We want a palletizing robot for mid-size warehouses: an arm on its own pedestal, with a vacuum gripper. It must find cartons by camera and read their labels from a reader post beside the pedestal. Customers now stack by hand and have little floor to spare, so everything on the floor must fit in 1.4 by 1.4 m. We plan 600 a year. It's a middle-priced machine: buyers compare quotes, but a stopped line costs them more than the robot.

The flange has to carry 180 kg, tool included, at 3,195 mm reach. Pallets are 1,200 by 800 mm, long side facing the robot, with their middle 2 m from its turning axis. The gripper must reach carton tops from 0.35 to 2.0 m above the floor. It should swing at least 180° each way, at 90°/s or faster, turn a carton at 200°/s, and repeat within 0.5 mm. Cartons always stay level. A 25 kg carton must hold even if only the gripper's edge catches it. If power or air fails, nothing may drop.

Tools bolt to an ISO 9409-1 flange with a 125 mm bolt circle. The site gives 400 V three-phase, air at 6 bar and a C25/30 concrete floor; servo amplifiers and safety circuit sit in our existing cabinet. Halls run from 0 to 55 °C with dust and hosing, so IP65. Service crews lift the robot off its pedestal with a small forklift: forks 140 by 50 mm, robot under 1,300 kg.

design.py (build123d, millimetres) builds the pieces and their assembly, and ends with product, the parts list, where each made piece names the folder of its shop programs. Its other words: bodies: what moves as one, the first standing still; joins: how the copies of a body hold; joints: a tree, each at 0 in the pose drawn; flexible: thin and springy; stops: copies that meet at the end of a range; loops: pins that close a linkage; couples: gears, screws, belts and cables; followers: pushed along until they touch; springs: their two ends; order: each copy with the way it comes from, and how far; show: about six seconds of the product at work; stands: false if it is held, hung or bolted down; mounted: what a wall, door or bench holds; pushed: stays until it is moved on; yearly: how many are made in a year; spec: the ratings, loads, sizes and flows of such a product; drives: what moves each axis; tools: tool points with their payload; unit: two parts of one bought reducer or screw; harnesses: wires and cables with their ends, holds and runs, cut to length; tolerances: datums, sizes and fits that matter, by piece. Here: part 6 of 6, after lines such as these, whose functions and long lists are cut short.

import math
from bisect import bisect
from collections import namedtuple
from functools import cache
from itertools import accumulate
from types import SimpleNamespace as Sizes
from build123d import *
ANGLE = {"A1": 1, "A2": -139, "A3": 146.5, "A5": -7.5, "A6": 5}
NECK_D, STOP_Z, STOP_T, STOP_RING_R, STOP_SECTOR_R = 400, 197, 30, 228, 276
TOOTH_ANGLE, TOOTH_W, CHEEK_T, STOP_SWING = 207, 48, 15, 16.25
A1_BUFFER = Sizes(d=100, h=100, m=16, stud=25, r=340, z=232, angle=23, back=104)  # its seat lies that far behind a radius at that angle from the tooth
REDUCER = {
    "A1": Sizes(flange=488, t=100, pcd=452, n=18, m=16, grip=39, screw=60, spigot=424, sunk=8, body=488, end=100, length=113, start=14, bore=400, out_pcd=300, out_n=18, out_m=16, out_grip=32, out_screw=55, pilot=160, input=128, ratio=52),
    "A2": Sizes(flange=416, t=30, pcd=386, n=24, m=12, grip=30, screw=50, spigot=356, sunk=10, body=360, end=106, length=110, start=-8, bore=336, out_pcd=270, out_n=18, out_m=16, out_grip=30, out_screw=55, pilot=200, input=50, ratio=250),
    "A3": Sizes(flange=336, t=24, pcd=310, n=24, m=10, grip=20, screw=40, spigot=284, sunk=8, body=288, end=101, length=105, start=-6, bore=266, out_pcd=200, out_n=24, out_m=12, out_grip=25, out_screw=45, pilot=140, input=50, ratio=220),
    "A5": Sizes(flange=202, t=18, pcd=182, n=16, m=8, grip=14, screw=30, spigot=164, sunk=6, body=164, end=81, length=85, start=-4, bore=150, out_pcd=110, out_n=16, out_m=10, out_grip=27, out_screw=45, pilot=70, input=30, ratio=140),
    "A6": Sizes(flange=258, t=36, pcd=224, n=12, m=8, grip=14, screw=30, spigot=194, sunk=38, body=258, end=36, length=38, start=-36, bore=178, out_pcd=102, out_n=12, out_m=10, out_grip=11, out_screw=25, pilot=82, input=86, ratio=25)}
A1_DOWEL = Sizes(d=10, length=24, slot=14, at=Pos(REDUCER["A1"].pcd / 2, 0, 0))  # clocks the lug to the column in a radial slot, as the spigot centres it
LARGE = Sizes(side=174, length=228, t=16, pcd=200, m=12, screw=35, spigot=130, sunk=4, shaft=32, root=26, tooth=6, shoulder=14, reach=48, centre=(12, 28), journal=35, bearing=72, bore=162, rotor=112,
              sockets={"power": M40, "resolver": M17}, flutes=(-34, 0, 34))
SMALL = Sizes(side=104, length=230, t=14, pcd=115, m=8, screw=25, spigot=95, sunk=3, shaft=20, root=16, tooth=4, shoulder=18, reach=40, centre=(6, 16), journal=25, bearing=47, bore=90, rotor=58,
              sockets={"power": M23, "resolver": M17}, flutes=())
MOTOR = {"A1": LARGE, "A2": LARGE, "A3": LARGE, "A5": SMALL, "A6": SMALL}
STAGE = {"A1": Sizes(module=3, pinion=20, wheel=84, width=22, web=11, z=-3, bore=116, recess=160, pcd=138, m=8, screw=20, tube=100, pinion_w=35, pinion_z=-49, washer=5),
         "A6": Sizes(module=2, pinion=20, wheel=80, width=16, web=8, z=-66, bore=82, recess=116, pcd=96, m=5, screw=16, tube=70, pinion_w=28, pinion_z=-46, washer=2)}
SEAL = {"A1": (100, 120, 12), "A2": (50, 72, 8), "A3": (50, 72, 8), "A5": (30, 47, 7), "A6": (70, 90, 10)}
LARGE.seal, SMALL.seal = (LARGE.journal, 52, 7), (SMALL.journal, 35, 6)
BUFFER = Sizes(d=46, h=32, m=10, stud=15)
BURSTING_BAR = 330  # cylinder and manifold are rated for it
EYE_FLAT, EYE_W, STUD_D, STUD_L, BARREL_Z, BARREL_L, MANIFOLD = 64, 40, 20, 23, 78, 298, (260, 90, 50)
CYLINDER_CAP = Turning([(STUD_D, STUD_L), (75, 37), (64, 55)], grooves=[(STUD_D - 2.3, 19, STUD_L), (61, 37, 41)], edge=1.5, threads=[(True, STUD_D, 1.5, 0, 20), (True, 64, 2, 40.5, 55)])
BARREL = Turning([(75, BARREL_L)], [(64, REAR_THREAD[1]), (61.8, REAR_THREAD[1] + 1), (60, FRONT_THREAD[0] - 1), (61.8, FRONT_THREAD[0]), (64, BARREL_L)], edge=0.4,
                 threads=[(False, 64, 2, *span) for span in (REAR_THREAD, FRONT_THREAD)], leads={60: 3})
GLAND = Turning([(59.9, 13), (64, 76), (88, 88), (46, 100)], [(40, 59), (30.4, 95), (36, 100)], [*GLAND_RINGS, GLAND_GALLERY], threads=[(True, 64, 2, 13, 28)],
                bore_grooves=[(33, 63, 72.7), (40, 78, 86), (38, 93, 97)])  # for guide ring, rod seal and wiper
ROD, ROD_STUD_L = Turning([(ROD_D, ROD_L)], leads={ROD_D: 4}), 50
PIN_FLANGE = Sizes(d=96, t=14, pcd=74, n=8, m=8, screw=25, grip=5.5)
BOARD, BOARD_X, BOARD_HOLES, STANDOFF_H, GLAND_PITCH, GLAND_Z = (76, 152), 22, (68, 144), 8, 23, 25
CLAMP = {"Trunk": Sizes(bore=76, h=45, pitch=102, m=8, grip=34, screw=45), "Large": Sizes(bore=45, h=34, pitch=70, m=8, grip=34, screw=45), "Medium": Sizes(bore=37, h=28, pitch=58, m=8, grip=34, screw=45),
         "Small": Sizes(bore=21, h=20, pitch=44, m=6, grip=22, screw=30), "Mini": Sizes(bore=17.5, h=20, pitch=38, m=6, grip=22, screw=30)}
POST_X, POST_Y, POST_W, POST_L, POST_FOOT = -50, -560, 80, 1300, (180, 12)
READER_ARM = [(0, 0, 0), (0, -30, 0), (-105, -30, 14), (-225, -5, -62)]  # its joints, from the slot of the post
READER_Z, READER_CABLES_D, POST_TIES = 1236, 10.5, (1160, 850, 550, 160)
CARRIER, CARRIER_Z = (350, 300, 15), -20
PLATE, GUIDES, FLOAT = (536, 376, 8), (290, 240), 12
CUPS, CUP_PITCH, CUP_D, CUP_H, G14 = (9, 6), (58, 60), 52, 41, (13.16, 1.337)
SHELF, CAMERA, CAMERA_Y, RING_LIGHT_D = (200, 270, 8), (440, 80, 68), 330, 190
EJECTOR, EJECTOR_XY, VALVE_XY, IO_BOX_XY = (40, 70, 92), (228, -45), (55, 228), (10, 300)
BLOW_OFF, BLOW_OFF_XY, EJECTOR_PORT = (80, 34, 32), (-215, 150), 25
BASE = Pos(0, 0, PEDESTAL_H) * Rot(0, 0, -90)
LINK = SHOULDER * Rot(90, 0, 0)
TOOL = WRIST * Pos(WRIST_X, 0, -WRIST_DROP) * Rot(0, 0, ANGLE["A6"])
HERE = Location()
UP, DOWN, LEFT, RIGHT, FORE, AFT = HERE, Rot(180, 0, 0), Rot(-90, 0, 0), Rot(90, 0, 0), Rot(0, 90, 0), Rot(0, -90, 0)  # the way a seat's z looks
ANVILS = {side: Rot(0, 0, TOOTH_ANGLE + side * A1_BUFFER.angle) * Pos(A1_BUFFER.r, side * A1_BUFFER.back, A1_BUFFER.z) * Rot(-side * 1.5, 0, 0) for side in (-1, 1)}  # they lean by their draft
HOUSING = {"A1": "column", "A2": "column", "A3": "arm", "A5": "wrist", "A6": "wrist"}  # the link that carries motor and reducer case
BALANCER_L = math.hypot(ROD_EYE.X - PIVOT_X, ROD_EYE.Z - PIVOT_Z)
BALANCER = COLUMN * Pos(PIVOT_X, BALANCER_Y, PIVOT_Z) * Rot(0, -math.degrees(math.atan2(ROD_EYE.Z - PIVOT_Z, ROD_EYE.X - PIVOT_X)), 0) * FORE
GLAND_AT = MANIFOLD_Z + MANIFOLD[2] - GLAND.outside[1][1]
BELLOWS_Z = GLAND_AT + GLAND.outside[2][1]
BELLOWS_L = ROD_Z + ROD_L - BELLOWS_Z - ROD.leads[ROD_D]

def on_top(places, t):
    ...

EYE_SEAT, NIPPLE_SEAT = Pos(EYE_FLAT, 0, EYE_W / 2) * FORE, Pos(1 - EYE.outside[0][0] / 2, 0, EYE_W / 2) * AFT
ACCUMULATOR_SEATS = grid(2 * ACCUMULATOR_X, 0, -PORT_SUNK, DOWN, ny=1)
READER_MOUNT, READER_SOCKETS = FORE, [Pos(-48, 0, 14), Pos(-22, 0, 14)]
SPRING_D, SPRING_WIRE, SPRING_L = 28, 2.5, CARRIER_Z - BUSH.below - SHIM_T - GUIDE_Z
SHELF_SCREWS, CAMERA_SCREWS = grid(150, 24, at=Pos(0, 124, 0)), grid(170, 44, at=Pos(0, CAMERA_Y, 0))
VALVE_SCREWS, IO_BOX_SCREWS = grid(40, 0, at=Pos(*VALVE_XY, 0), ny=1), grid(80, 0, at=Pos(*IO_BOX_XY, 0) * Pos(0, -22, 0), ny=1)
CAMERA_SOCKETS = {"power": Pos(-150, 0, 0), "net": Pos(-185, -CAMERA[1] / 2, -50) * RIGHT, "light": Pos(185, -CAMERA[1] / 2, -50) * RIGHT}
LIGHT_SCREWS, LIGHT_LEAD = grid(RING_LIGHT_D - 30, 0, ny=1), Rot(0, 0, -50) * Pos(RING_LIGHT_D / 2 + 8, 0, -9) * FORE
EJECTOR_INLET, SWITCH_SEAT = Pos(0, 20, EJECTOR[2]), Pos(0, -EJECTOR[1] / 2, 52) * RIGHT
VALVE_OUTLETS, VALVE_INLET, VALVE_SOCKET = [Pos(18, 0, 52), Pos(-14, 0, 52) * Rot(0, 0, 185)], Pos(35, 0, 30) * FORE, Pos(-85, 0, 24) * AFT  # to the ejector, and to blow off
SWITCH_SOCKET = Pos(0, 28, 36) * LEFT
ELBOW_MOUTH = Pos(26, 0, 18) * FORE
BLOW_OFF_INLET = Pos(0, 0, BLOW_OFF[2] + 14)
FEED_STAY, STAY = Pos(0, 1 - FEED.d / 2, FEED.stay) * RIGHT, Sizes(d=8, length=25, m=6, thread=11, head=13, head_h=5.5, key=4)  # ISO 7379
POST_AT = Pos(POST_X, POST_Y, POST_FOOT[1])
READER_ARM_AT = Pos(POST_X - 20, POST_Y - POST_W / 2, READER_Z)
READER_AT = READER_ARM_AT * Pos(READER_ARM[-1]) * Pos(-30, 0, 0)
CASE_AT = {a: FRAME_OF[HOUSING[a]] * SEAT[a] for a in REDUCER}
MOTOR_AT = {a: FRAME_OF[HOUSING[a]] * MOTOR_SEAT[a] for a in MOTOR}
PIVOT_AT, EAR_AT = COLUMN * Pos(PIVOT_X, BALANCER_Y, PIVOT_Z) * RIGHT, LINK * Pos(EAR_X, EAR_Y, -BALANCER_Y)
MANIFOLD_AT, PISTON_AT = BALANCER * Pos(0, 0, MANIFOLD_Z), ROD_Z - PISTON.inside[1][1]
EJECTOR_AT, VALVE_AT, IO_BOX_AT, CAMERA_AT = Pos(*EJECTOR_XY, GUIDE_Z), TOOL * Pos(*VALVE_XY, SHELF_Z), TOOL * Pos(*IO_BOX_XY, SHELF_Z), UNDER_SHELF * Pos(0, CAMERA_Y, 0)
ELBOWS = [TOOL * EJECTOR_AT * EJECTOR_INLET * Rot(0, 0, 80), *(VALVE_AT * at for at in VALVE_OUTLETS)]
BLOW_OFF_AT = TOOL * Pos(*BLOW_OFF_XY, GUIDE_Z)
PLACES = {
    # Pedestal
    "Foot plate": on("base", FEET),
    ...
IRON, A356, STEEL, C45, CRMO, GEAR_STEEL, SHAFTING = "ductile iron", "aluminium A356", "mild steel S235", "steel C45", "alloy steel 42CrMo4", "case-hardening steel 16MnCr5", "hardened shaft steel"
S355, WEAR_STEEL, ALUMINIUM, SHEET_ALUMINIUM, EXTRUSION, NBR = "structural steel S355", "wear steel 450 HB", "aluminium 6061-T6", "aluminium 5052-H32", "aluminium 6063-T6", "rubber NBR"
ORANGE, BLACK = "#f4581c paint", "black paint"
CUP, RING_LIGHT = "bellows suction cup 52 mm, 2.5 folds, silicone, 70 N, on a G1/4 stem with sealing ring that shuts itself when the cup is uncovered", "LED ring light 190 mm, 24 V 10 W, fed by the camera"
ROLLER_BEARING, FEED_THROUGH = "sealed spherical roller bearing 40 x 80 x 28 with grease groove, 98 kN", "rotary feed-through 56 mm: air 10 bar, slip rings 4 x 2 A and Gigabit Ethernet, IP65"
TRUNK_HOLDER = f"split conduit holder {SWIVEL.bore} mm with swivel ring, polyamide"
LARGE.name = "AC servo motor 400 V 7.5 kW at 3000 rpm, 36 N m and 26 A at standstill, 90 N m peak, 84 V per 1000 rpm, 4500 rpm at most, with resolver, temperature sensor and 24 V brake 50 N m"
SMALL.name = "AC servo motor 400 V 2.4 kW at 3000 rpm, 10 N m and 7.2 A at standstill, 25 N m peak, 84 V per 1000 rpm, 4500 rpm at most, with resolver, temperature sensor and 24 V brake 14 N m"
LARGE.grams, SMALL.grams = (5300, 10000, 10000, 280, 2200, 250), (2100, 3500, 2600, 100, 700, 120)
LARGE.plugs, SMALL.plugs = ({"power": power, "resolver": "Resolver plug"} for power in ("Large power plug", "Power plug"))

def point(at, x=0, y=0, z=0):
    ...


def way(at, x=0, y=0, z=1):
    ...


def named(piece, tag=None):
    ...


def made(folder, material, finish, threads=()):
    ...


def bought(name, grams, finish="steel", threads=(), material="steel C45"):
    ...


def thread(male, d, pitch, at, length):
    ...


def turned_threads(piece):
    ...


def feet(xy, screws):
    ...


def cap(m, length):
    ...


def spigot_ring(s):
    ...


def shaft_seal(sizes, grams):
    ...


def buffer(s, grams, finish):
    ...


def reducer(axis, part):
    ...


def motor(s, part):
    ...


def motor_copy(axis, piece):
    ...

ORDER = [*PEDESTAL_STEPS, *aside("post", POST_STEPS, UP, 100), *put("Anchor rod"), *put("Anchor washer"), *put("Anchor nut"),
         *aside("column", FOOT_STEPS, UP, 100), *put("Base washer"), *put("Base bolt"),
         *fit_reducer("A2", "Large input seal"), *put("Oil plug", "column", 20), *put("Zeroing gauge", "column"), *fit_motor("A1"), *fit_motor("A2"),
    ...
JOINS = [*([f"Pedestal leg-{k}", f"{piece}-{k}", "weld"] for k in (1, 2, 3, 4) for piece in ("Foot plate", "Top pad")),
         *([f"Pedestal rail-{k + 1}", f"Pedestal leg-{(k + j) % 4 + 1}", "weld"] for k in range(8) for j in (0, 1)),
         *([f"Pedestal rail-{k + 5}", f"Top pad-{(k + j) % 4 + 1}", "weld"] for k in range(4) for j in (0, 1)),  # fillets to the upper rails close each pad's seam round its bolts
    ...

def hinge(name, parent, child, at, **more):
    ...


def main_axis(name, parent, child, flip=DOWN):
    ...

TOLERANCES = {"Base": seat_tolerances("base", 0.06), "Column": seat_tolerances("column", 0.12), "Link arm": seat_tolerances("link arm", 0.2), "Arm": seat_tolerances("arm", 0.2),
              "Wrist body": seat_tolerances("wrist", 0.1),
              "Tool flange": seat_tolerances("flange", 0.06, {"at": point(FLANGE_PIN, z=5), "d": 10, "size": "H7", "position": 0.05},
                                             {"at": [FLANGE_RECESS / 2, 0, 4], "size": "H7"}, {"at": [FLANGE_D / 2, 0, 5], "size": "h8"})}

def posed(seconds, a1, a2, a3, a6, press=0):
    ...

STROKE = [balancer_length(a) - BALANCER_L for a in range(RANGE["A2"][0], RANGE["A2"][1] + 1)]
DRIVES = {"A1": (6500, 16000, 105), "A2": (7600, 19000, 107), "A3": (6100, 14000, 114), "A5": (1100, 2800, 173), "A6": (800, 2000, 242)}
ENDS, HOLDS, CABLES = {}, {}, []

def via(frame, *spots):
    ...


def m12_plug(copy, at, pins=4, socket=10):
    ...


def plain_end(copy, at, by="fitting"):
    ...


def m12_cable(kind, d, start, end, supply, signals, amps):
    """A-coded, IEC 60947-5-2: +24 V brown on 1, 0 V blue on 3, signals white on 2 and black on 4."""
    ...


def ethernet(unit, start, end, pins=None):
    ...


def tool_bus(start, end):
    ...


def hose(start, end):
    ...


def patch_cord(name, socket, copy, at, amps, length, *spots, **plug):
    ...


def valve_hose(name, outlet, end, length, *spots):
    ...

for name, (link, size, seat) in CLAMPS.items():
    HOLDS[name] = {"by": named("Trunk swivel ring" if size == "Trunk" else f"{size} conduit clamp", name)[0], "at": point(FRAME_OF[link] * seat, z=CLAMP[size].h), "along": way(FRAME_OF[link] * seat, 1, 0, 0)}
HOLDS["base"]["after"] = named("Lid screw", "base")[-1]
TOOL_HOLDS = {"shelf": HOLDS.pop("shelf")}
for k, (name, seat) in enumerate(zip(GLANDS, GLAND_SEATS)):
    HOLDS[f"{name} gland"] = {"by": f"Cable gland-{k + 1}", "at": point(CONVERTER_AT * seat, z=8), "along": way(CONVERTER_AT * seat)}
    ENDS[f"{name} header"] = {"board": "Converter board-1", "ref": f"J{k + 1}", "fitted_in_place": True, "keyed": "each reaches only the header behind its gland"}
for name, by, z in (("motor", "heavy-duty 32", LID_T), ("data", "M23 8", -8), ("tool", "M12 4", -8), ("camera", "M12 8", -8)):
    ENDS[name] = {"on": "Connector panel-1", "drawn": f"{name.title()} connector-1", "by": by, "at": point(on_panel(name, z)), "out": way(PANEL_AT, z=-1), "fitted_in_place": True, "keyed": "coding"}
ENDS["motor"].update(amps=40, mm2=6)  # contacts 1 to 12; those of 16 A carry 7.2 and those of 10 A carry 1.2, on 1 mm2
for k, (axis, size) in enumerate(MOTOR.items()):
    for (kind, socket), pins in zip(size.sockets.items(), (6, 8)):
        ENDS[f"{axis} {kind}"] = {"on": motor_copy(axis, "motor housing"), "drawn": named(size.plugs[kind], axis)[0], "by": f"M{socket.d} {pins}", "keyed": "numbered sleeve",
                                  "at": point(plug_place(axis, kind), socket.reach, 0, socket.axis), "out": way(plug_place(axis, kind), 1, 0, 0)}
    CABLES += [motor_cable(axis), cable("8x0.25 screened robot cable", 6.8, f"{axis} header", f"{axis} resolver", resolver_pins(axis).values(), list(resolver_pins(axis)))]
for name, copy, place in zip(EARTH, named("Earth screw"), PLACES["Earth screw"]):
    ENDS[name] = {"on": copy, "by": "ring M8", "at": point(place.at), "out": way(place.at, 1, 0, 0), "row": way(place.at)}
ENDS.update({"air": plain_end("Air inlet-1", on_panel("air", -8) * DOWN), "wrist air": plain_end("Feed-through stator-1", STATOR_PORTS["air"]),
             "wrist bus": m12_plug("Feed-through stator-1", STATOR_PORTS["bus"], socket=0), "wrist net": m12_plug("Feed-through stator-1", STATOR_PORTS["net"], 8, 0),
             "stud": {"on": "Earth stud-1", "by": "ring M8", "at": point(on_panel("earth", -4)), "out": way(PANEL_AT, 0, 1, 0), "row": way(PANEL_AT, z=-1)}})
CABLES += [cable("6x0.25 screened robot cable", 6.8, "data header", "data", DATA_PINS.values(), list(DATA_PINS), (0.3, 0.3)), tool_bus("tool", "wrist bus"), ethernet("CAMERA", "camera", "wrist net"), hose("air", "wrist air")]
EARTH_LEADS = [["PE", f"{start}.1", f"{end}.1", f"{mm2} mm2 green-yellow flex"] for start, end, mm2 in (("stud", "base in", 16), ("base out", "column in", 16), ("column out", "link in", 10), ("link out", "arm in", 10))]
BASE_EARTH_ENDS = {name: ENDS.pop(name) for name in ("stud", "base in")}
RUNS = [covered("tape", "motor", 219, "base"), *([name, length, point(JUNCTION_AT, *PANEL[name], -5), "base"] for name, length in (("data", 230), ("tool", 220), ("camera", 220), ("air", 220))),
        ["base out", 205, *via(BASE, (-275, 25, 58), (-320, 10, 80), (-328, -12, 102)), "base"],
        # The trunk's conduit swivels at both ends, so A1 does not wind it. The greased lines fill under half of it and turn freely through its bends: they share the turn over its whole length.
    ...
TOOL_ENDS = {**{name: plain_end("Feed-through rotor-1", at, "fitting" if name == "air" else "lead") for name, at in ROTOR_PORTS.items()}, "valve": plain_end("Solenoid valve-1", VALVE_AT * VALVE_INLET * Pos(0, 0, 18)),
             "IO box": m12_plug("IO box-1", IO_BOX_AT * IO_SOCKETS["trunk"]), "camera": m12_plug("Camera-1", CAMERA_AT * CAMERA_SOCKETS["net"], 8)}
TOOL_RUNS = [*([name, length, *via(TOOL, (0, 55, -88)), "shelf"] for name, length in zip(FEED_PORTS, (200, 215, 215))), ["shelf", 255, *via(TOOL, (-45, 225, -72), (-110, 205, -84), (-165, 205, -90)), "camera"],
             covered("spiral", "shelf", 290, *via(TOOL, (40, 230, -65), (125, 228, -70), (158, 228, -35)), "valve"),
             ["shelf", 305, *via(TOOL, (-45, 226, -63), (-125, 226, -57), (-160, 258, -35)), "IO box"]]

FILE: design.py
POST_TIE_HOLDS = {f"tie {k + 1}": {"by": f"Post tie-{k + 1}", "at": [POST_X, POST_Y - (POST_W + READER_CABLES_D + 0.4) / 2, z], "along": [0, 0, 1]} for k, z in enumerate(POST_TIES)}
DOWN_THE_POST = [part for k, (upper, lower) in enumerate(zip(POST_TIES, POST_TIES[1:])) for part in (upper - lower + 2, f"tie {k + 2}")]
READER_ENDS = {"supply": m12_plug("Code reader-1", READER_AT * READER_SOCKETS[0]), "net": m12_plug("Code reader-1", READER_AT * READER_SOCKETS[1], 8), "duct": {"by": "open", "at": [POST_X + 50, POST_Y - 110, 22], "out": [-1, 0, 0]}}

HARNESSES = [
    {"name": "Cable set", "after": "Guide bolt with thread lock-4", "ends": ENDS, "holds": HOLDS, "runs": RUNS, "cables": CABLES, "wires": EARTH_LEADS[1:]},
    {"name": "Base earth lead", "after": "Guide bolt with thread lock-4", "ends": BASE_EARTH_ENDS, "wires": EARTH_LEADS[:1],
     "runs": [["stud", 285, *via(BASE, (-455, -76, 116), (-400, -76, 118), (-340, -62, 100), (-295, -78, 58)), "base in"]]},
    {"name": "Gripper lines", "after": named("Shelf screw", "shelf")[-1], "ends": TOOL_ENDS, "holds": TOOL_HOLDS, "runs": TOOL_RUNS, "cables": [tool_bus("bus", "IO box"), ethernet("CAMERA", "net", "camera"), hose("air", "valve")]},
    patch_cord("Valve cord", "valve", "Solenoid valve-1", VALVE_AT * VALVE_SOCKET, 0.2, 170, (-145, 272, 8)),
    # An angled plug keeps this loop under the way of the arm's nose
    patch_cord("Camera cord", "camera", "Camera-1", CAMERA_AT * CAMERA_SOCKETS["power"], 1, 165, (-115, 325, 60), exit=way(TOOL, -1, 0.15, 0)),
    patch_cord("Switch cord", "switch", "Vacuum switch-1", TOOL * EJECTOR_AT * SWITCH_SEAT * SWITCH_SOCKET, 0.05, 490, (205, 250, 25), (250, 110, 32), (234, -55, 45)),
    {"name": "Light lead", "ends": {"light": plain_end("Ring light-1", CAMERA_AT * Pos(0, 0, -CAMERA[2]) * LIGHT_LEAD, "lead"), "camera": m12_plug("Camera-1", CAMERA_AT * CAMERA_SOCKETS["light"])},
     "runs": [["light", 180, *via(TOOL, (105, 208, -108), (160, 198, -96)), "camera"]], "cables": [m12_cable("3x0.25 cable", 4.2, "light", "camera", "LIGHT", (None, "STROBE"), 0.45)]},
    valve_hose("Ejector hose", 1, plain_end("Hose elbow-1", ELBOWS[0] * ELBOW_MOUTH), 345, (190, 210, 45), (245, 110, 15)),
    valve_hose("Blow-off hose", 2, plain_end("Blow-off valve-1", BLOW_OFF_AT * BLOW_OFF_INLET), 335, (-110, 205, 38), (-200, 160, -5)),
    {"name": "Reader cable", "ends": READER_ENDS, "holds": POST_TIE_HOLDS,
     "runs": [*([end, length, *via(READER_ARM_AT, (x, -8, z), (-175, -15, 26), (-100, -18, 52), (-25, -20, 56), (24, -14, 10)), "tie 1"] for end, length, x, z in (("supply", 480, -265, 40), ("net", 445, -240, 30))),
              ["tie 1", *DOWN_THE_POST, 330, *via(POST_AT, (-35, -75, 65), (-45, -105, 18)), "duct"]],
     "cables": [m12_cable("4x0.5 screened cable", 6.2, "supply", "duct", "CELL", ("READER_A", "READER_B"), 0.25), ethernet("READER", "duct", "net", range(5, 13))]}]

product = {
    "name": "Five-axis palletizing robot arm on a pedestal, with vacuum gripper",
    "yearly": 600,
    "pieces": {
        # Pedestal
        "Foot plate": made("foot_plate", STEEL, BLACK),
        "Pedestal leg": made("pedestal_leg", STEEL, BLACK),
        "Pedestal rail": made("pedestal_rail", STEEL, BLACK),
        "Gusset": made("gusset", STEEL, BLACK),
        "Top pad": made("top_pad", S355, BLACK),
        "Anchor rod": bought("bonded anchor rod M16 x 200, class 8.8, with resin capsule, set 130 deep in concrete C25/30", 110, "zinc steel", [thread(True, 16, 2, HERE, 70)]),  # drawn and weighed above the floor only
        "Anchor washer": {"bought": "ISO7089 M16"},
        "Anchor nut": {"bought": "ISO4032 M16"},
        "Round locating pin": bought("round locating pin 20 x 45, press-fit shank", 110),
        "Flattened pin": bought("diamond locating pin 20 x 45, press-fit shank", 85),
        # Castings
        "Base": made("base", IRON, BLACK),
        "Base washer": {"bought": "ISO7089 M24", "finish": "blackened steel"},
        "Base bolt": {"bought": "ISO4017 M24x60", "finish": "blackened steel"},
        "Column": made("column", IRON, ORANGE),
        "Link arm": made("link_arm", IRON, ORANGE),
        "Arm": made("arm", A356, ORANGE),
        "Wrist body": made("wrist_body", A356, ORANGE),
        "Tool flange": made("tool_flange", CRMO, "blackened steel"),
        # A1 reducer
        "A1 reducer case": reducer("A1", "case"),
        "A1 reducer carrier": reducer("A1", "carrier"),
        "A1 cycloid disc": reducer("A1", "disc"),
        "A1 main bearing": reducer("A1", "bearing"),
        "A1 output seal": reducer("A1", "seal"),
        "A1 reducer input": reducer("A1", "input"),
        "A1 case O-ring": spigot_ring(REDUCER["A1"]),
        "A1 dowel": {"bought": f"ISO2338 {A1_DOWEL.d}x{A1_DOWEL.length}"},
        "A1 case screw": cap(REDUCER["A1"].m, REDUCER["A1"].screw),
        "A1 carrier screw": cap(REDUCER["A1"].out_m, REDUCER["A1"].out_screw),
        # A2 reducer
        "A2 reducer case": reducer("A2", "case"),
        "A2 reducer carrier": reducer("A2", "carrier"),
        "A2 cycloid disc": reducer("A2", "disc"),
        "A2 main bearing": reducer("A2", "bearing"),
        "A2 output seal": reducer("A2", "seal"),
        "A2 reducer input": reducer("A2", "input"),
        "A2 case O-ring": spigot_ring(REDUCER["A2"]),
        "A2 case screw": cap(REDUCER["A2"].m, REDUCER["A2"].screw),
        "A2 carrier screw": cap(REDUCER["A2"].out_m, REDUCER["A2"].out_screw),
        # A3 reducer
        "A3 reducer case": reducer("A3", "case"),
        "A3 reducer carrier": reducer("A3", "carrier"),
        "A3 cycloid disc": reducer("A3", "disc"),
        "A3 main bearing": reducer("A3", "bearing"),
        "A3 output seal": reducer("A3", "seal"),
        "A3 reducer input": reducer("A3", "input"),
        "A3 case O-ring": spigot_ring(REDUCER["A3"]),
        "A3 case screw": cap(REDUCER["A3"].m, REDUCER["A3"].screw),
        "A3 carrier screw": cap(REDUCER["A3"].out_m, REDUCER["A3"].out_screw),
        # A5 reducer
        "A5 reducer case": reducer("A5", "case"),
        "A5 reducer carrier": reducer("A5", "carrier"),
        "A5 cycloid disc": reducer("A5", "disc"),
        "A5 main bearing": reducer("A5", "bearing"),
        "A5 output seal": reducer("A5", "seal"),
        "A5 reducer input": reducer("A5", "input"),
        "A5 case O-ring": spigot_ring(REDUCER["A5"]),
        "A5 case screw": cap(REDUCER["A5"].m, REDUCER["A5"].screw),
        "A5 pressure ring": made("a5_pressure_ring", WEAR_STEEL, "blackened steel"),
        "A5 carrier screw": cap(REDUCER["A5"].out_m, REDUCER["A5"].out_screw),
        # A6 reducer
        "A6 reducer case": reducer("A6", "case"),
        "A6 reducer carrier": reducer("A6", "carrier"),
        "A6 cycloid disc": reducer("A6", "disc"),
        "A6 main bearing": reducer("A6", "bearing"),
        "A6 output seal": reducer("A6", "seal"),
        "A6 reducer input": reducer("A6", "input"),
        "A6 case O-ring": spigot_ring(REDUCER["A6"]),
        "A6 case screw": cap(REDUCER["A6"].m, REDUCER["A6"].screw),
        "A6 carrier screw": cap(REDUCER["A6"].out_m, REDUCER["A6"].out_screw),
        # Spur stages, cable tubes and input seals
        "A1 centre gear": made("a1_centre_gear", GEAR_STEEL, "steel"),
        "A1 gear screw": cap(STAGE["A1"].m, STAGE["A1"].screw),
        "A1 pinion": made("a1_pinion", GEAR_STEEL, "steel"),
        "A1 pinion washer": bought("heavy washer DIN 6340 M12, 35 x 5, tempered", 32, "blackened steel"),
        "A1 pinion bolt with thread lock": {"bought": "ISO4017 M12x25"},
        "A1 tube seal": shaft_seal(SEAL["A1"], 130),
        "A6 centre gear": made("a6_centre_gear", GEAR_STEEL, "steel"),
        "A6 gear screw": cap(STAGE["A6"].m, STAGE["A6"].screw),
        "A6 pinion": made("a6_pinion", GEAR_STEEL, "steel"),
        "A6 pinion washer": bought("large washer ISO7094 M6, 22 x 2", 5.4, "zinc steel"),
        "A6 pinion bolt with thread lock": {"bought": "ISO4017 M6x12"},
        "A6 tube seal": shaft_seal(SEAL["A6"], 60),
        "A1 cable tube": made("a1_cable_tube", C45, "blackened steel"),
        "A1 tube liner": made("a1_tube_liner", "acetal (POM)", "black plastic"),
        "A1 tube O-ring": {"bought": "ORING 97.5x2"},
        "Tube screw": cap(6, 20),
        "A6 cable tube": made("a6_cable_tube", C45, "blackened steel"),
        "A6 tube O-ring": {"bought": "ORING 67.5x2"},
        "Large input seal": shaft_seal(SEAL["A2"], 37),
        "Small input seal": shaft_seal(SEAL["A5"], 16),
        "A1 motor seal": shaft_seal(MOTOR["A1"].seal, 18),
        "A6 motor seal": shaft_seal(MOTOR["A6"].seal, 6),
        # Large servo motors
        "Large motor housing": motor(LARGE, "housing"),
        "Large motor stator": motor(LARGE, "stator"),
        "Large motor rotor": motor(LARGE, "rotor"),
        "Large motor bearing": motor(LARGE, "bearing"),
        "Large motor brake": motor(LARGE, "brake"),
        "Large motor resolver": motor(LARGE, "resolver"),
        "Large spigot O-ring": spigot_ring(LARGE),
        "Large motor screw": cap(LARGE.m, LARGE.screw),
        # Small servo motors
        "Small motor housing": motor(SMALL, "housing"),
        "Small motor stator": motor(SMALL, "stator"),
        "Small motor rotor": motor(SMALL, "rotor"),
        "Small motor bearing": motor(SMALL, "bearing"),
        "Small motor brake": motor(SMALL, "brake"),
        "Small motor resolver": motor(SMALL, "resolver"),
        "Small spigot O-ring": spigot_ring(SMALL),
        "Small motor screw": cap(SMALL.m, SMALL.screw),
        "Large power plug": bought("angled power plug M40, 6 pins, 630 V, 70 A", 420, "nickel", [thread(False, 40, 1, HERE, 8)], "zinc"),
        "Power plug": bought("angled power plug M23, 6 pins, 630 V, 28 A", 140, "nickel", [thread(False, 23, 1, HERE, 8)], "zinc"),
        "Resolver plug": bought("angled signal plug M17, 8 pins", 80, "nickel", [thread(False, 17, 1, HERE, 8)], "zinc"),
        # Stops, gauges and oil plugs
        "Stop buffer": buffer(BUFFER, 90, "white plastic"),
        "A1 buffer": buffer(A1_BUFFER, 1150, "black plastic"),
        "Stop ring": made("stop_ring", WEAR_STEEL, BLACK),
        "Stop dog": made("stop_dog", WEAR_STEEL, BLACK),
        "Stop cheek": made("stop_cheek", WEAR_STEEL, BLACK),
        "Zeroing gauge": bought("zeroing gauge cartridge M10 with cap", 30, ORANGE, [thread(True, 10, 1.5, HERE, 10)]),
        "Gauge holder": made("gauge_holder", STEEL, "zinc steel"),
        "Holder spacer": bought("steel spacer 6.4 x 14 x 40", 38, "zinc steel"),
        "A1 holder screw": cap(6, 30),
        "A6 holder screw": cap(6, 70),
        "Oil plug": bought("magnetic screw plug DIN908 M16x1.5 with captive seal", 22, "zinc steel", [thread(True, 16, 1.5, HERE, 12)]),
        # Counterbalancer
        "Pivot pin": made("pivot_pin", CRMO, "blackened steel"),
        "Pin flange screw": cap(PIN_FLANGE.m, PIN_FLANGE.screw),
        "Pivot bearing inner ring": bought(ROLLER_BEARING, 270),
        "Pivot bearing outer ring": bought(ROLLER_BEARING, 300),
        "Pivot retaining plate": made("pivot_retaining_plate", STEEL, "zinc steel"),
        "Pivot screw with thread lock": cap(12, 35),
        "Balancer eye": made("balancer_eye", C45, BLACK, [thread(False, STUD_D, 1.5, EYE_SEAT, STUD_L)]),
        "Eye circlip": {**bought("bore circlip DIN 472 80 x 2.5", 22, "blackened steel", material="spring steel"), "flexible": True},
        "Grease nipple": bought("grease nipple M6, DIN 71412 A, straight", 3, "zinc steel", [thread(True, 6, 1, HERE, 5.5)]),
        "Balancer cap": made("balancer_cap", CRMO, BLACK, turned_threads(CYLINDER_CAP)),
        "Vent plug": bought("sintered breather plug M5", 2.5, "brass", [thread(True, 5, 0.8, HERE, 5)], "brass"),
        "Balancer barrel": made("balancer_barrel", S355, BLACK, turned_threads(BARREL)),
        "Balancer manifold": made("balancer_manifold", C45, BLACK),
        "Balancer gland": made("balancer_gland", IRON, BLACK, turned_threads(GLAND)),
        "Gland O-ring": {"bought": "ORING 58.5x3"},  # the balancer's O-rings are of 90 Shore A
        "Barrel O-ring": {"bought": "ORING 54.5x3"},
        "Rod seal": bought("hydraulic rod seal 30 x 40 x 7, polyurethane u-cup, 400 bar", 3.7, "blue plastic", material="TPU"),
        "Rod guide ring": {**bought("split rod guide ring 30 x 33 x 9.5, acetal", 2, "black plastic", material="acetal (POM)"), "flexible": True},
        "Rod wiper": bought("rod wiper 30 x 38 x 4 / 7, polyurethane", 2.5, "blue plastic", material="TPU"),
        "Balancer piston": made("balancer_piston", IRON, "steel"),
        "Piston seal": bought("hydraulic piston seal 60 x 50 x 7.6, polyurethane, 400 bar", 8, "blue plastic", material="TPU"),
        "Piston O-ring": {"bought": "ORING 29.5x2"},
        "Piston screw with thread lock": cap(16, 40),
        "Balancer rod": made("balancer_rod", SHAFTING, "chrome"),
        "Rod stud with thread lock": bought("stud bolt DIN 976 M20 x 1.5 x 50, class 10.9", 110, "blackened steel", [thread(True, STUD_D, 1.5, HERE, ROD_STUD_L)], CRMO),
        "Rod bellows": bought("dust bellows 46 to 30 mm, 70 to 320 long", 110, "black rubber", material="rubber NBR"),
        "Gland clip": bought("stepless ear clip 50 x 7 x 0.8", 8, "stainless steel", material="stainless steel 304"),
        "Rod clip": bought("stepless ear clip 34 x 7 x 0.8", 6, "stainless steel", material="stainless steel 304"),
        "Accumulator": bought("diaphragm accumulator 0.75 l, nitrogen, 350 bar, M18x1.5 with sealing ring", 4600, BLACK, [thread(True, 18, 1.5, HERE, 12)]),
        "Bursting plug": bought(f"bursting disc plug M10x1 with sealing ring, {BURSTING_BAR} bar", 28, "stainless steel", [thread(True, 10, 1, HERE, 8)], "stainless steel 316"),
        "Pressure gauge": bought("pressure gauge 63, 0 to 400 bar, M10x1 at the back, with sealing ring", 200, "stainless steel", [thread(True, 10, 1, HERE, 8)]),
        "Filling coupling": bought("test and filling coupling M10x1 with check valve, seal and cap, 630 bar", 70, "zinc steel", [thread(True, 10, 1, HERE, 8)]),
        # Boxes
        "Converter box": made("converter_box", A356, BLACK),
        "Converter gasket": made("converter_gasket", NBR, "black rubber"),
        "Converter lid": made("converter_lid", SHEET_ALUMINIUM, BLACK),
        "Standoff": bought("brass board pillar 8 mm with M3 stud", 1.7, "nickel", [thread(True, 3, 0.5, HERE, 5), thread(False, 3, 0.5, Pos(0, 0, STANDOFF_H), 5.5)], "brass"),
        "Converter board": made("converter_board", "FR4", "green plastic"),
        "Board screw": cap(3, 6),
        "Cable gland": bought("screened cable gland M16 x 1.5, brass, cable 5 to 9 mm, IP68", 22, "nickel", [thread(True, 16, 1.5, HERE, 6)], "brass"),
        "Junction box": made("junction_box", A356, BLACK),
        "Motor cable grommet": bought("split grommet for five cables, hole 44 mm, IP65", 14, "black rubber", material=NBR),
        "Cable grommet": bought("membrane grommet, hole 16 mm, cable 5 to 9 mm, IP67", 3, "black rubber", material=NBR),
        "Junction gasket": made("junction_gasket", NBR, "black rubber"),
        "Connector panel": made("connector_panel", SHEET_ALUMINIUM, BLACK),
        "Box screw seal": bought("bonded seal M6, 6.7 x 11 x 1, nitrile, 400 bar", 0.4, "zinc steel"),
        "Box screw": cap(6, 16),
        "Lid screw": cap(5, 16),
        "Motor connector": bought("heavy-duty connector, bulkhead housing 24 B with gasket, 690 V: three modules of 4 x 40 A, one of 8 x 16 A and one of 12 x 10 A", 420, "grey paint", material="aluminium A380"),
        "Connector screw": cap(4, 10),
        "Data connector": bought("panel socket M23, 8 pins, mounting thread M25x1.5", 75, "nickel", [thread(True, 25, 1.5, HERE, 12)], "brass"),
        "Data connector nut": bought("locknut M25x1.5, brass", 10, "nickel", [thread(False, 25, 1.5, Pos(0, 0, 4), 4)], "brass"),
        "Tool connector": bought("panel socket M12 A-coded, 4 pins, mounting thread M16x1.5", 48, "nickel", [thread(True, 16, 1.5, HERE, 12)], "brass"),
        "Camera connector": bought("panel socket M12 X-coded, 8 pins, Gigabit Ethernet, mounting thread M16x1.5", 48, "nickel", [thread(True, 16, 1.5, HERE, 12)], "brass"),
        "Tool connector nut": bought("locknut M16x1.5, brass", 4, "nickel", [thread(False, 16, 1.5, Pos(0, 0, 4), 4)], "brass"),
        "Air inlet": bought("bulkhead push-in fitting 8 mm, M20x1.5", 60, "nickel", [thread(True, 20, 1.5, HERE, 12)], "brass"),
        "Air inlet nut": bought("locknut M20x1.5, brass", 6, "nickel", [thread(False, 20, 1.5, Pos(0, 0, 4), 4)], "brass"),
        "Earth stud": bought("earthing stud M8, brass", 22, "brass", [thread(True, 8, 1.25, HERE, 16)], "brass"),
        "Earth stud nut": bought("serrated earthing locknut M8, toothed face", 3, "zinc steel", [thread(False, 8, 1.25, Pos(0, 0, 4), 4)]),
        "Earth screw": bought("earthing screw M8 x 12 with captive toothed washer", 13, "zinc steel", [thread(True, 8, 1.25, HERE, 12)]),
        # Cable clamps
        "Trunk conduit clamp": bought(TRUNK_HOLDER, 110, "black plastic", material="PA6"),
        "Trunk swivel ring": bought(TRUNK_HOLDER, 45, "black plastic", material="PA6"),
        "Trunk clamp screw": cap(CLAMP["Trunk"].m, CLAMP["Trunk"].screw),
        "Large conduit clamp": bought("split conduit clamp %d mm, polyamide" % CLAMP["Large"].bore, 80, "black plastic", material="PA6"),
        "Large clamp screw": cap(CLAMP["Large"].m, CLAMP["Large"].screw),
        "Medium conduit clamp": bought("split conduit clamp %d mm, polyamide" % CLAMP["Medium"].bore, 60, "black plastic", material="PA6"),
        "Medium clamp screw": cap(CLAMP["Medium"].m, CLAMP["Medium"].screw),
        "Small conduit clamp": bought("split conduit clamp %d mm, polyamide with a ribbed rubber lining" % CLAMP["Small"].bore, 32, "black plastic", material="PA6"),
        "Small clamp screw": cap(CLAMP["Small"].m, CLAMP["Small"].screw),
        "Mini conduit clamp": bought("split conduit clamp %d mm, polyamide with a ribbed rubber lining" % CLAMP["Mini"].bore, 25, "black plastic", material="PA6"),
        "Mini clamp screw": cap(CLAMP["Mini"].m, CLAMP["Mini"].screw),
        "Hose bracket": made("hose_bracket", STEEL, BLACK),
        "Bracket nut": {"bought": "ISO4032 M8"},
        "Bracket screw with thread lock": cap(6, 16),
        # Gripper
        "Tool adapter": made("tool_adapter", ALUMINIUM, "aluminium"),
        "Tool dowel": {"bought": "ISO2338 10x40"},
        "Carrier plate": made("carrier_plate", ALUMINIUM, "aluminium"),
        "Tool screw": cap(10, 55),
        "Feed-through rotor": bought(FEED_THROUGH, 600, "aluminium", material=ALUMINIUM),
        "Feed-through stator": bought(FEED_THROUGH, 650, "black anodised aluminium", [thread(False, STAY.m, 1, FEED_STAY, STAY.thread)], ALUMINIUM),
        "Feed-through screw": cap(4, 12),
        "Stay screw with thread lock": bought("shoulder screw 8 x 25, M6, ISO 7379, 12.9", 17, "blackened steel", [thread(True, STAY.m, 1, HERE, STAY.thread)], CRMO),
        "Guide bush": bought("linear ball bush 20 x 32 x 80, long, with centre flange and seals, 1400 N, 26 N m", 260, "steel", material="bearing steel 100Cr6"),
        "Bush screw": cap(5, 20),
        "Float stop": bought("steel pillar 82 mm with M8 stud", 98, "zinc steel", [thread(True, 8, 1.25, DOWN, 14)]),
        "Cup plate": made("cup_plate", ALUMINIUM, "black anodised aluminium"),
        "Chamber gasket": made("chamber_gasket", NBR, "black rubber"),
        "Long frame profile": made("long_frame_profile", EXTRUSION, "aluminium"),
        "Short frame profile": made("short_frame_profile", EXTRUSION, "aluminium"),
        "Chamber spacer": bought("aluminium spacer 8.4 x 20 x 30", 21, "aluminium", material=ALUMINIUM),
        "Spacer seal": bought("bonded seal M8, 8.7 x 14 x 1, nitrile, 400 bar", 0.6, "zinc steel"),
        "Chamber filler": made("chamber_filler", "foam", "white plastic"),  # rigid, with closed cells
        "Chamber lid": made("chamber_lid", ALUMINIUM, "aluminium"),
        "Rim washer": {"bought": "ISO7089 M6"},
        "Rim screw": cap(6, 50),
        "Guide post": made("guide_post", SHAFTING, "chrome"),
        "Guide screw": cap(8, 65),
        "Float spring": made("float_spring", "stainless steel 304", "stainless steel"),
        "Spring shim": bought("shim ring DIN 988 22 x 32 x 1, stainless", 3.3, "stainless steel", material="stainless steel 304"),
        "Guide washer": made("guide_washer", STEEL, "zinc steel"),
        "Guide bolt with thread lock": {"bought": "ISO4017 M8x20"},
        "Cup fitting": bought(CUP, 20, "nickel", [thread(True, *G14, DOWN, 8)], "brass"),
        "Suction cup": bought(CUP, 17, "#a51c34 rubber", material="silicone"),
        "Ejector": bought("multistage vacuum ejector with two cartridges, 6 bar, 680 l/min, with silencer and non-return valve, M25x1.5 with sealing ring", 540, "black plastic", [thread(True, EJECTOR_PORT, 1.5, HERE, 8), thread(False, *G14, EJECTOR_INLET, 11), thread(False, *G14, SWITCH_SEAT, 11)], ALUMINIUM),
        "Vacuum switch": bought("vacuum sensor -1 to 0 bar, 24 V, G1/4, M12 socket", 110, "aluminium", [thread(True, *G14, HERE, 9)], ALUMINIUM),
        "Blow-off valve": bought("non-return valve with throttle, opens at 1.5 bar, G1/4 with sealing ring, push-in 8 mm", 190, "aluminium", [thread(True, *G14, HERE, 8)], ALUMINIUM),
        "Hose elbow": bought("push-in elbow 8 mm, G1/4", 30, "nickel", [thread(True, *G14, HERE, 9)], "brass"),
        "Camera shelf": made("camera_shelf", ALUMINIUM, "black anodised aluminium"),
        "Solenoid valve": bought("pneumatic solenoid valve 2 x 3/2, one normally open and one normally closed, G1/4, 24 V DC, 4 W", 300, "aluminium", [*(thread(False, *G14, at, 11) for at in VALVE_OUTLETS), *feet(VALVE_XY, VALVE_SCREWS)], ALUMINIUM),
        "IO box": bought("field-bus IO module 24 V, four M12 sockets, IP67", 350, "black plastic", feet(IO_BOX_XY, IO_BOX_SCREWS), ALUMINIUM),
        "Camera": bought("3D camera 24 V 12 W, M12 sockets for supply and trigger, Gigabit Ethernet and light", 2400, "#27348b paint", [*(thread(False, 6, 1, Pos(0, -CAMERA_Y, 0) * at, 14) for at in CAMERA_SCREWS), *(thread(False, 5, 0.8, at * DOWN, 12) for at in on_top(LIGHT_SCREWS, -CAMERA[2]))], ALUMINIUM),
        "Ring light": bought(RING_LIGHT, 380, BLACK, material=ALUMINIUM),
        "Ring light diffuser": bought(RING_LIGHT, 70, "white plastic", material="acrylic"),
        "Light screw": cap(5, 16),
        "Shelf screw": cap(6, 20),
        # Sensor post
        "Post foot": made("post_foot", ALUMINIUM, "aluminium"),
        "Sensor post": made("sensor_post", EXTRUSION, "aluminium"),
        "Post screw": cap(8, 20),
        "Slot nut": bought("slot nut 8, M8", 14, "zinc steel", [thread(False, 8, 1.25, HERE, 6)]),
        "Post cap": bought("end cap for profile 80 x 80", 35, "black plastic", material="PA6"),
        "Post tie": bought("cable tie 4.8 x 370", 2.4, "black plastic", material="PA6"),
        "Reader arm": bought("jointed holding arm 280 mm with central lock, M8 and M6", 420, "chrome", [thread(True, 8, 1.25, RIGHT, 9), thread(True, 6, 1, Pos(READER_ARM[-1]) * Pos(-30, 0, 0) * FORE, 8)]),
        "Code reader": bought("optical code reader 24 V 6 W, M12 sockets for supply and Ethernet", 450, "black plastic", [thread(False, 6, 1, READER_MOUNT, 10)], ALUMINIUM),
    },
    "bodies": {carrier: [c for piece in PLACES for c, place in zip(named(piece), PLACES[piece]) if place.body == carrier] for carrier in dict.fromkeys(p.body for places in PLACES.values() for p in places)},
    "joins": JOINS,
    # The controller keeps the flange level by A5, and keeps the gripper off the column; here each axis has its own range
    "joints": [main_axis("A1", "base", "column"), main_axis("A2", "column", "link arm"), main_axis("A3", "link arm", "arm"), main_axis("A5", "arm", "wrist"), main_axis("A6", "wrist", "flange"),
               *(hinge(f"{a} rotor", HOUSING[a], f"{a} rotor", MOTOR_AT[a]) for a in MOTOR), *(hinge(f"{a} centre gear", HOUSING[a], f"{a} centre gear", CASE_AT[a] * DOWN) for a in STAGE),
               hinge("A1 trailing stop", "base", "stop ring", BASE * Pos(0, 0, STOP_Z + STOP_T / 2), range=[-STOP_SWING, STOP_SWING]),
               hinge("balancer pivot", "column", "balancer", PIVOT_AT, range=[-10, 35]),
               {"name": "balancer stroke", "type": "slide", "on": "balancer", "moves": "balancer rod", "at": point(MANIFOLD_AT), "axis": way(BALANCER), "range": [round(min(STROKE) - 2), round(max(STROKE) + 2)]},
               {"name": "float", "type": "slide", "on": "flange", "moves": "cup frame", "at": point(TOOL, z=CARRIER_Z), "axis": way(TOOL), "range": [0, FLOAT]}],
    "stops": [{"joint": "float", "at": 0, "between": ["Guide washer-1", "Guide bush-1"]}, {"joint": "float", "at": FLOAT, "between": ["Chamber lid-1", "Float stop-1"]},
              *({"joint": "A1 trailing stop", "at": side * STOP_SWING, "between": [f"Stop cheek-{k + 1}", f"A1 buffer-{k + 1}"]} for k, side in enumerate(ANVILS))],

    "loops": [{"between": ["balancer rod", "link arm"], "at": point(BALANCER, z=BALANCER_L), "axis": way(LINK)}],
    "couples": [*({"follows": f"{a} centre gear" if a in STAGE else f"{a} rotor", "drive": a, "ratio": s.ratio, "between": [f"{a} reducer input-1", f"{a} reducer carrier-1"], "unit": True} for a, s in REDUCER.items()),
                *({"follows": f"{a} rotor", "drive": f"{a} centre gear", "ratio": -g.wheel / g.pinion, "between": [f"{a} pinion-1", f"{a} centre gear-1"]} for a, g in STAGE.items())],
    "followers": [{"joint": "A1 trailing stop", "between": ["Stop dog-1", "A1 reducer case-1"], "pushed": True}],
    "springs": [*({"copy": c, "from": ["cup frame", point(place.at)], "to": ["flange", point(place.at, z=SPRING_L)]} for c, place in zip(named("Float spring"), PLACES["Float spring"])),
                # The bellows is clipped to gland and rod and stretches between them; its force is of no account.
                {"copy": "Rod bellows-1", "from": ["balancer", point(BALANCER, z=BELLOWS_Z)], "to": ["balancer rod", point(BALANCER, z=BELLOWS_Z + BELLOWS_L)]}],
    # The counterbalancer's pull is not listed: it takes 7,300 of the 10,700 N m on A2 at full reach
    "drives": [{"joint": a, "by": [motor_copy(a, "motor stator"), motor_copy(a, "motor rotor")], "rated": rated, "peak": peak, "speed": speed, "brake": True} for a, (rated, peak, speed) in DRIVES.items()],
    "tools": [{"on": "Tool flange-1", "at": point(TOOL), "payload_kg": 180}],
    "harnesses": HARNESSES,
    "order": ORDER,
    "show": [posed(1.2, -55, -70, 112, -55), posed(0.7, -55, -40, 119, -55, 8), posed(0.7, -55, -75, 105, -55), posed(1.4, 65, -62, 88, 155), posed(0.7, 65, -38, 96, 155, 8), posed(0.6, 65, -75, 110, 155),
             posed(1.2, ANGLE["A1"], ANGLE["A2"], ANGLE["A3"], ANGLE["A6"])],
    "stands": False,
    "mounted": [*named("Foot plate"), "Post foot-1", *named("Anchor rod")],
    "spec": {"grams": 1093000 + 330000 + 45000, "volts": 400, "ip": 65, "celsius": [0, 55], "mates": [["Tool flange-1", "PCD 125"]], "loads": [{"in": "Balancer barrel-1", "bar": BURSTING_BAR}],
             "flows": [{"of": "oil", "bar": BURSTING_BAR, "in": point(BALANCER, 22, 0, GLAND_AT - 5), "out": point(MANIFOLD_AT * ACCUMULATOR_SEATS[0], z=60), "bore": 4}]},
    "tolerances": TOLERANCES,
}
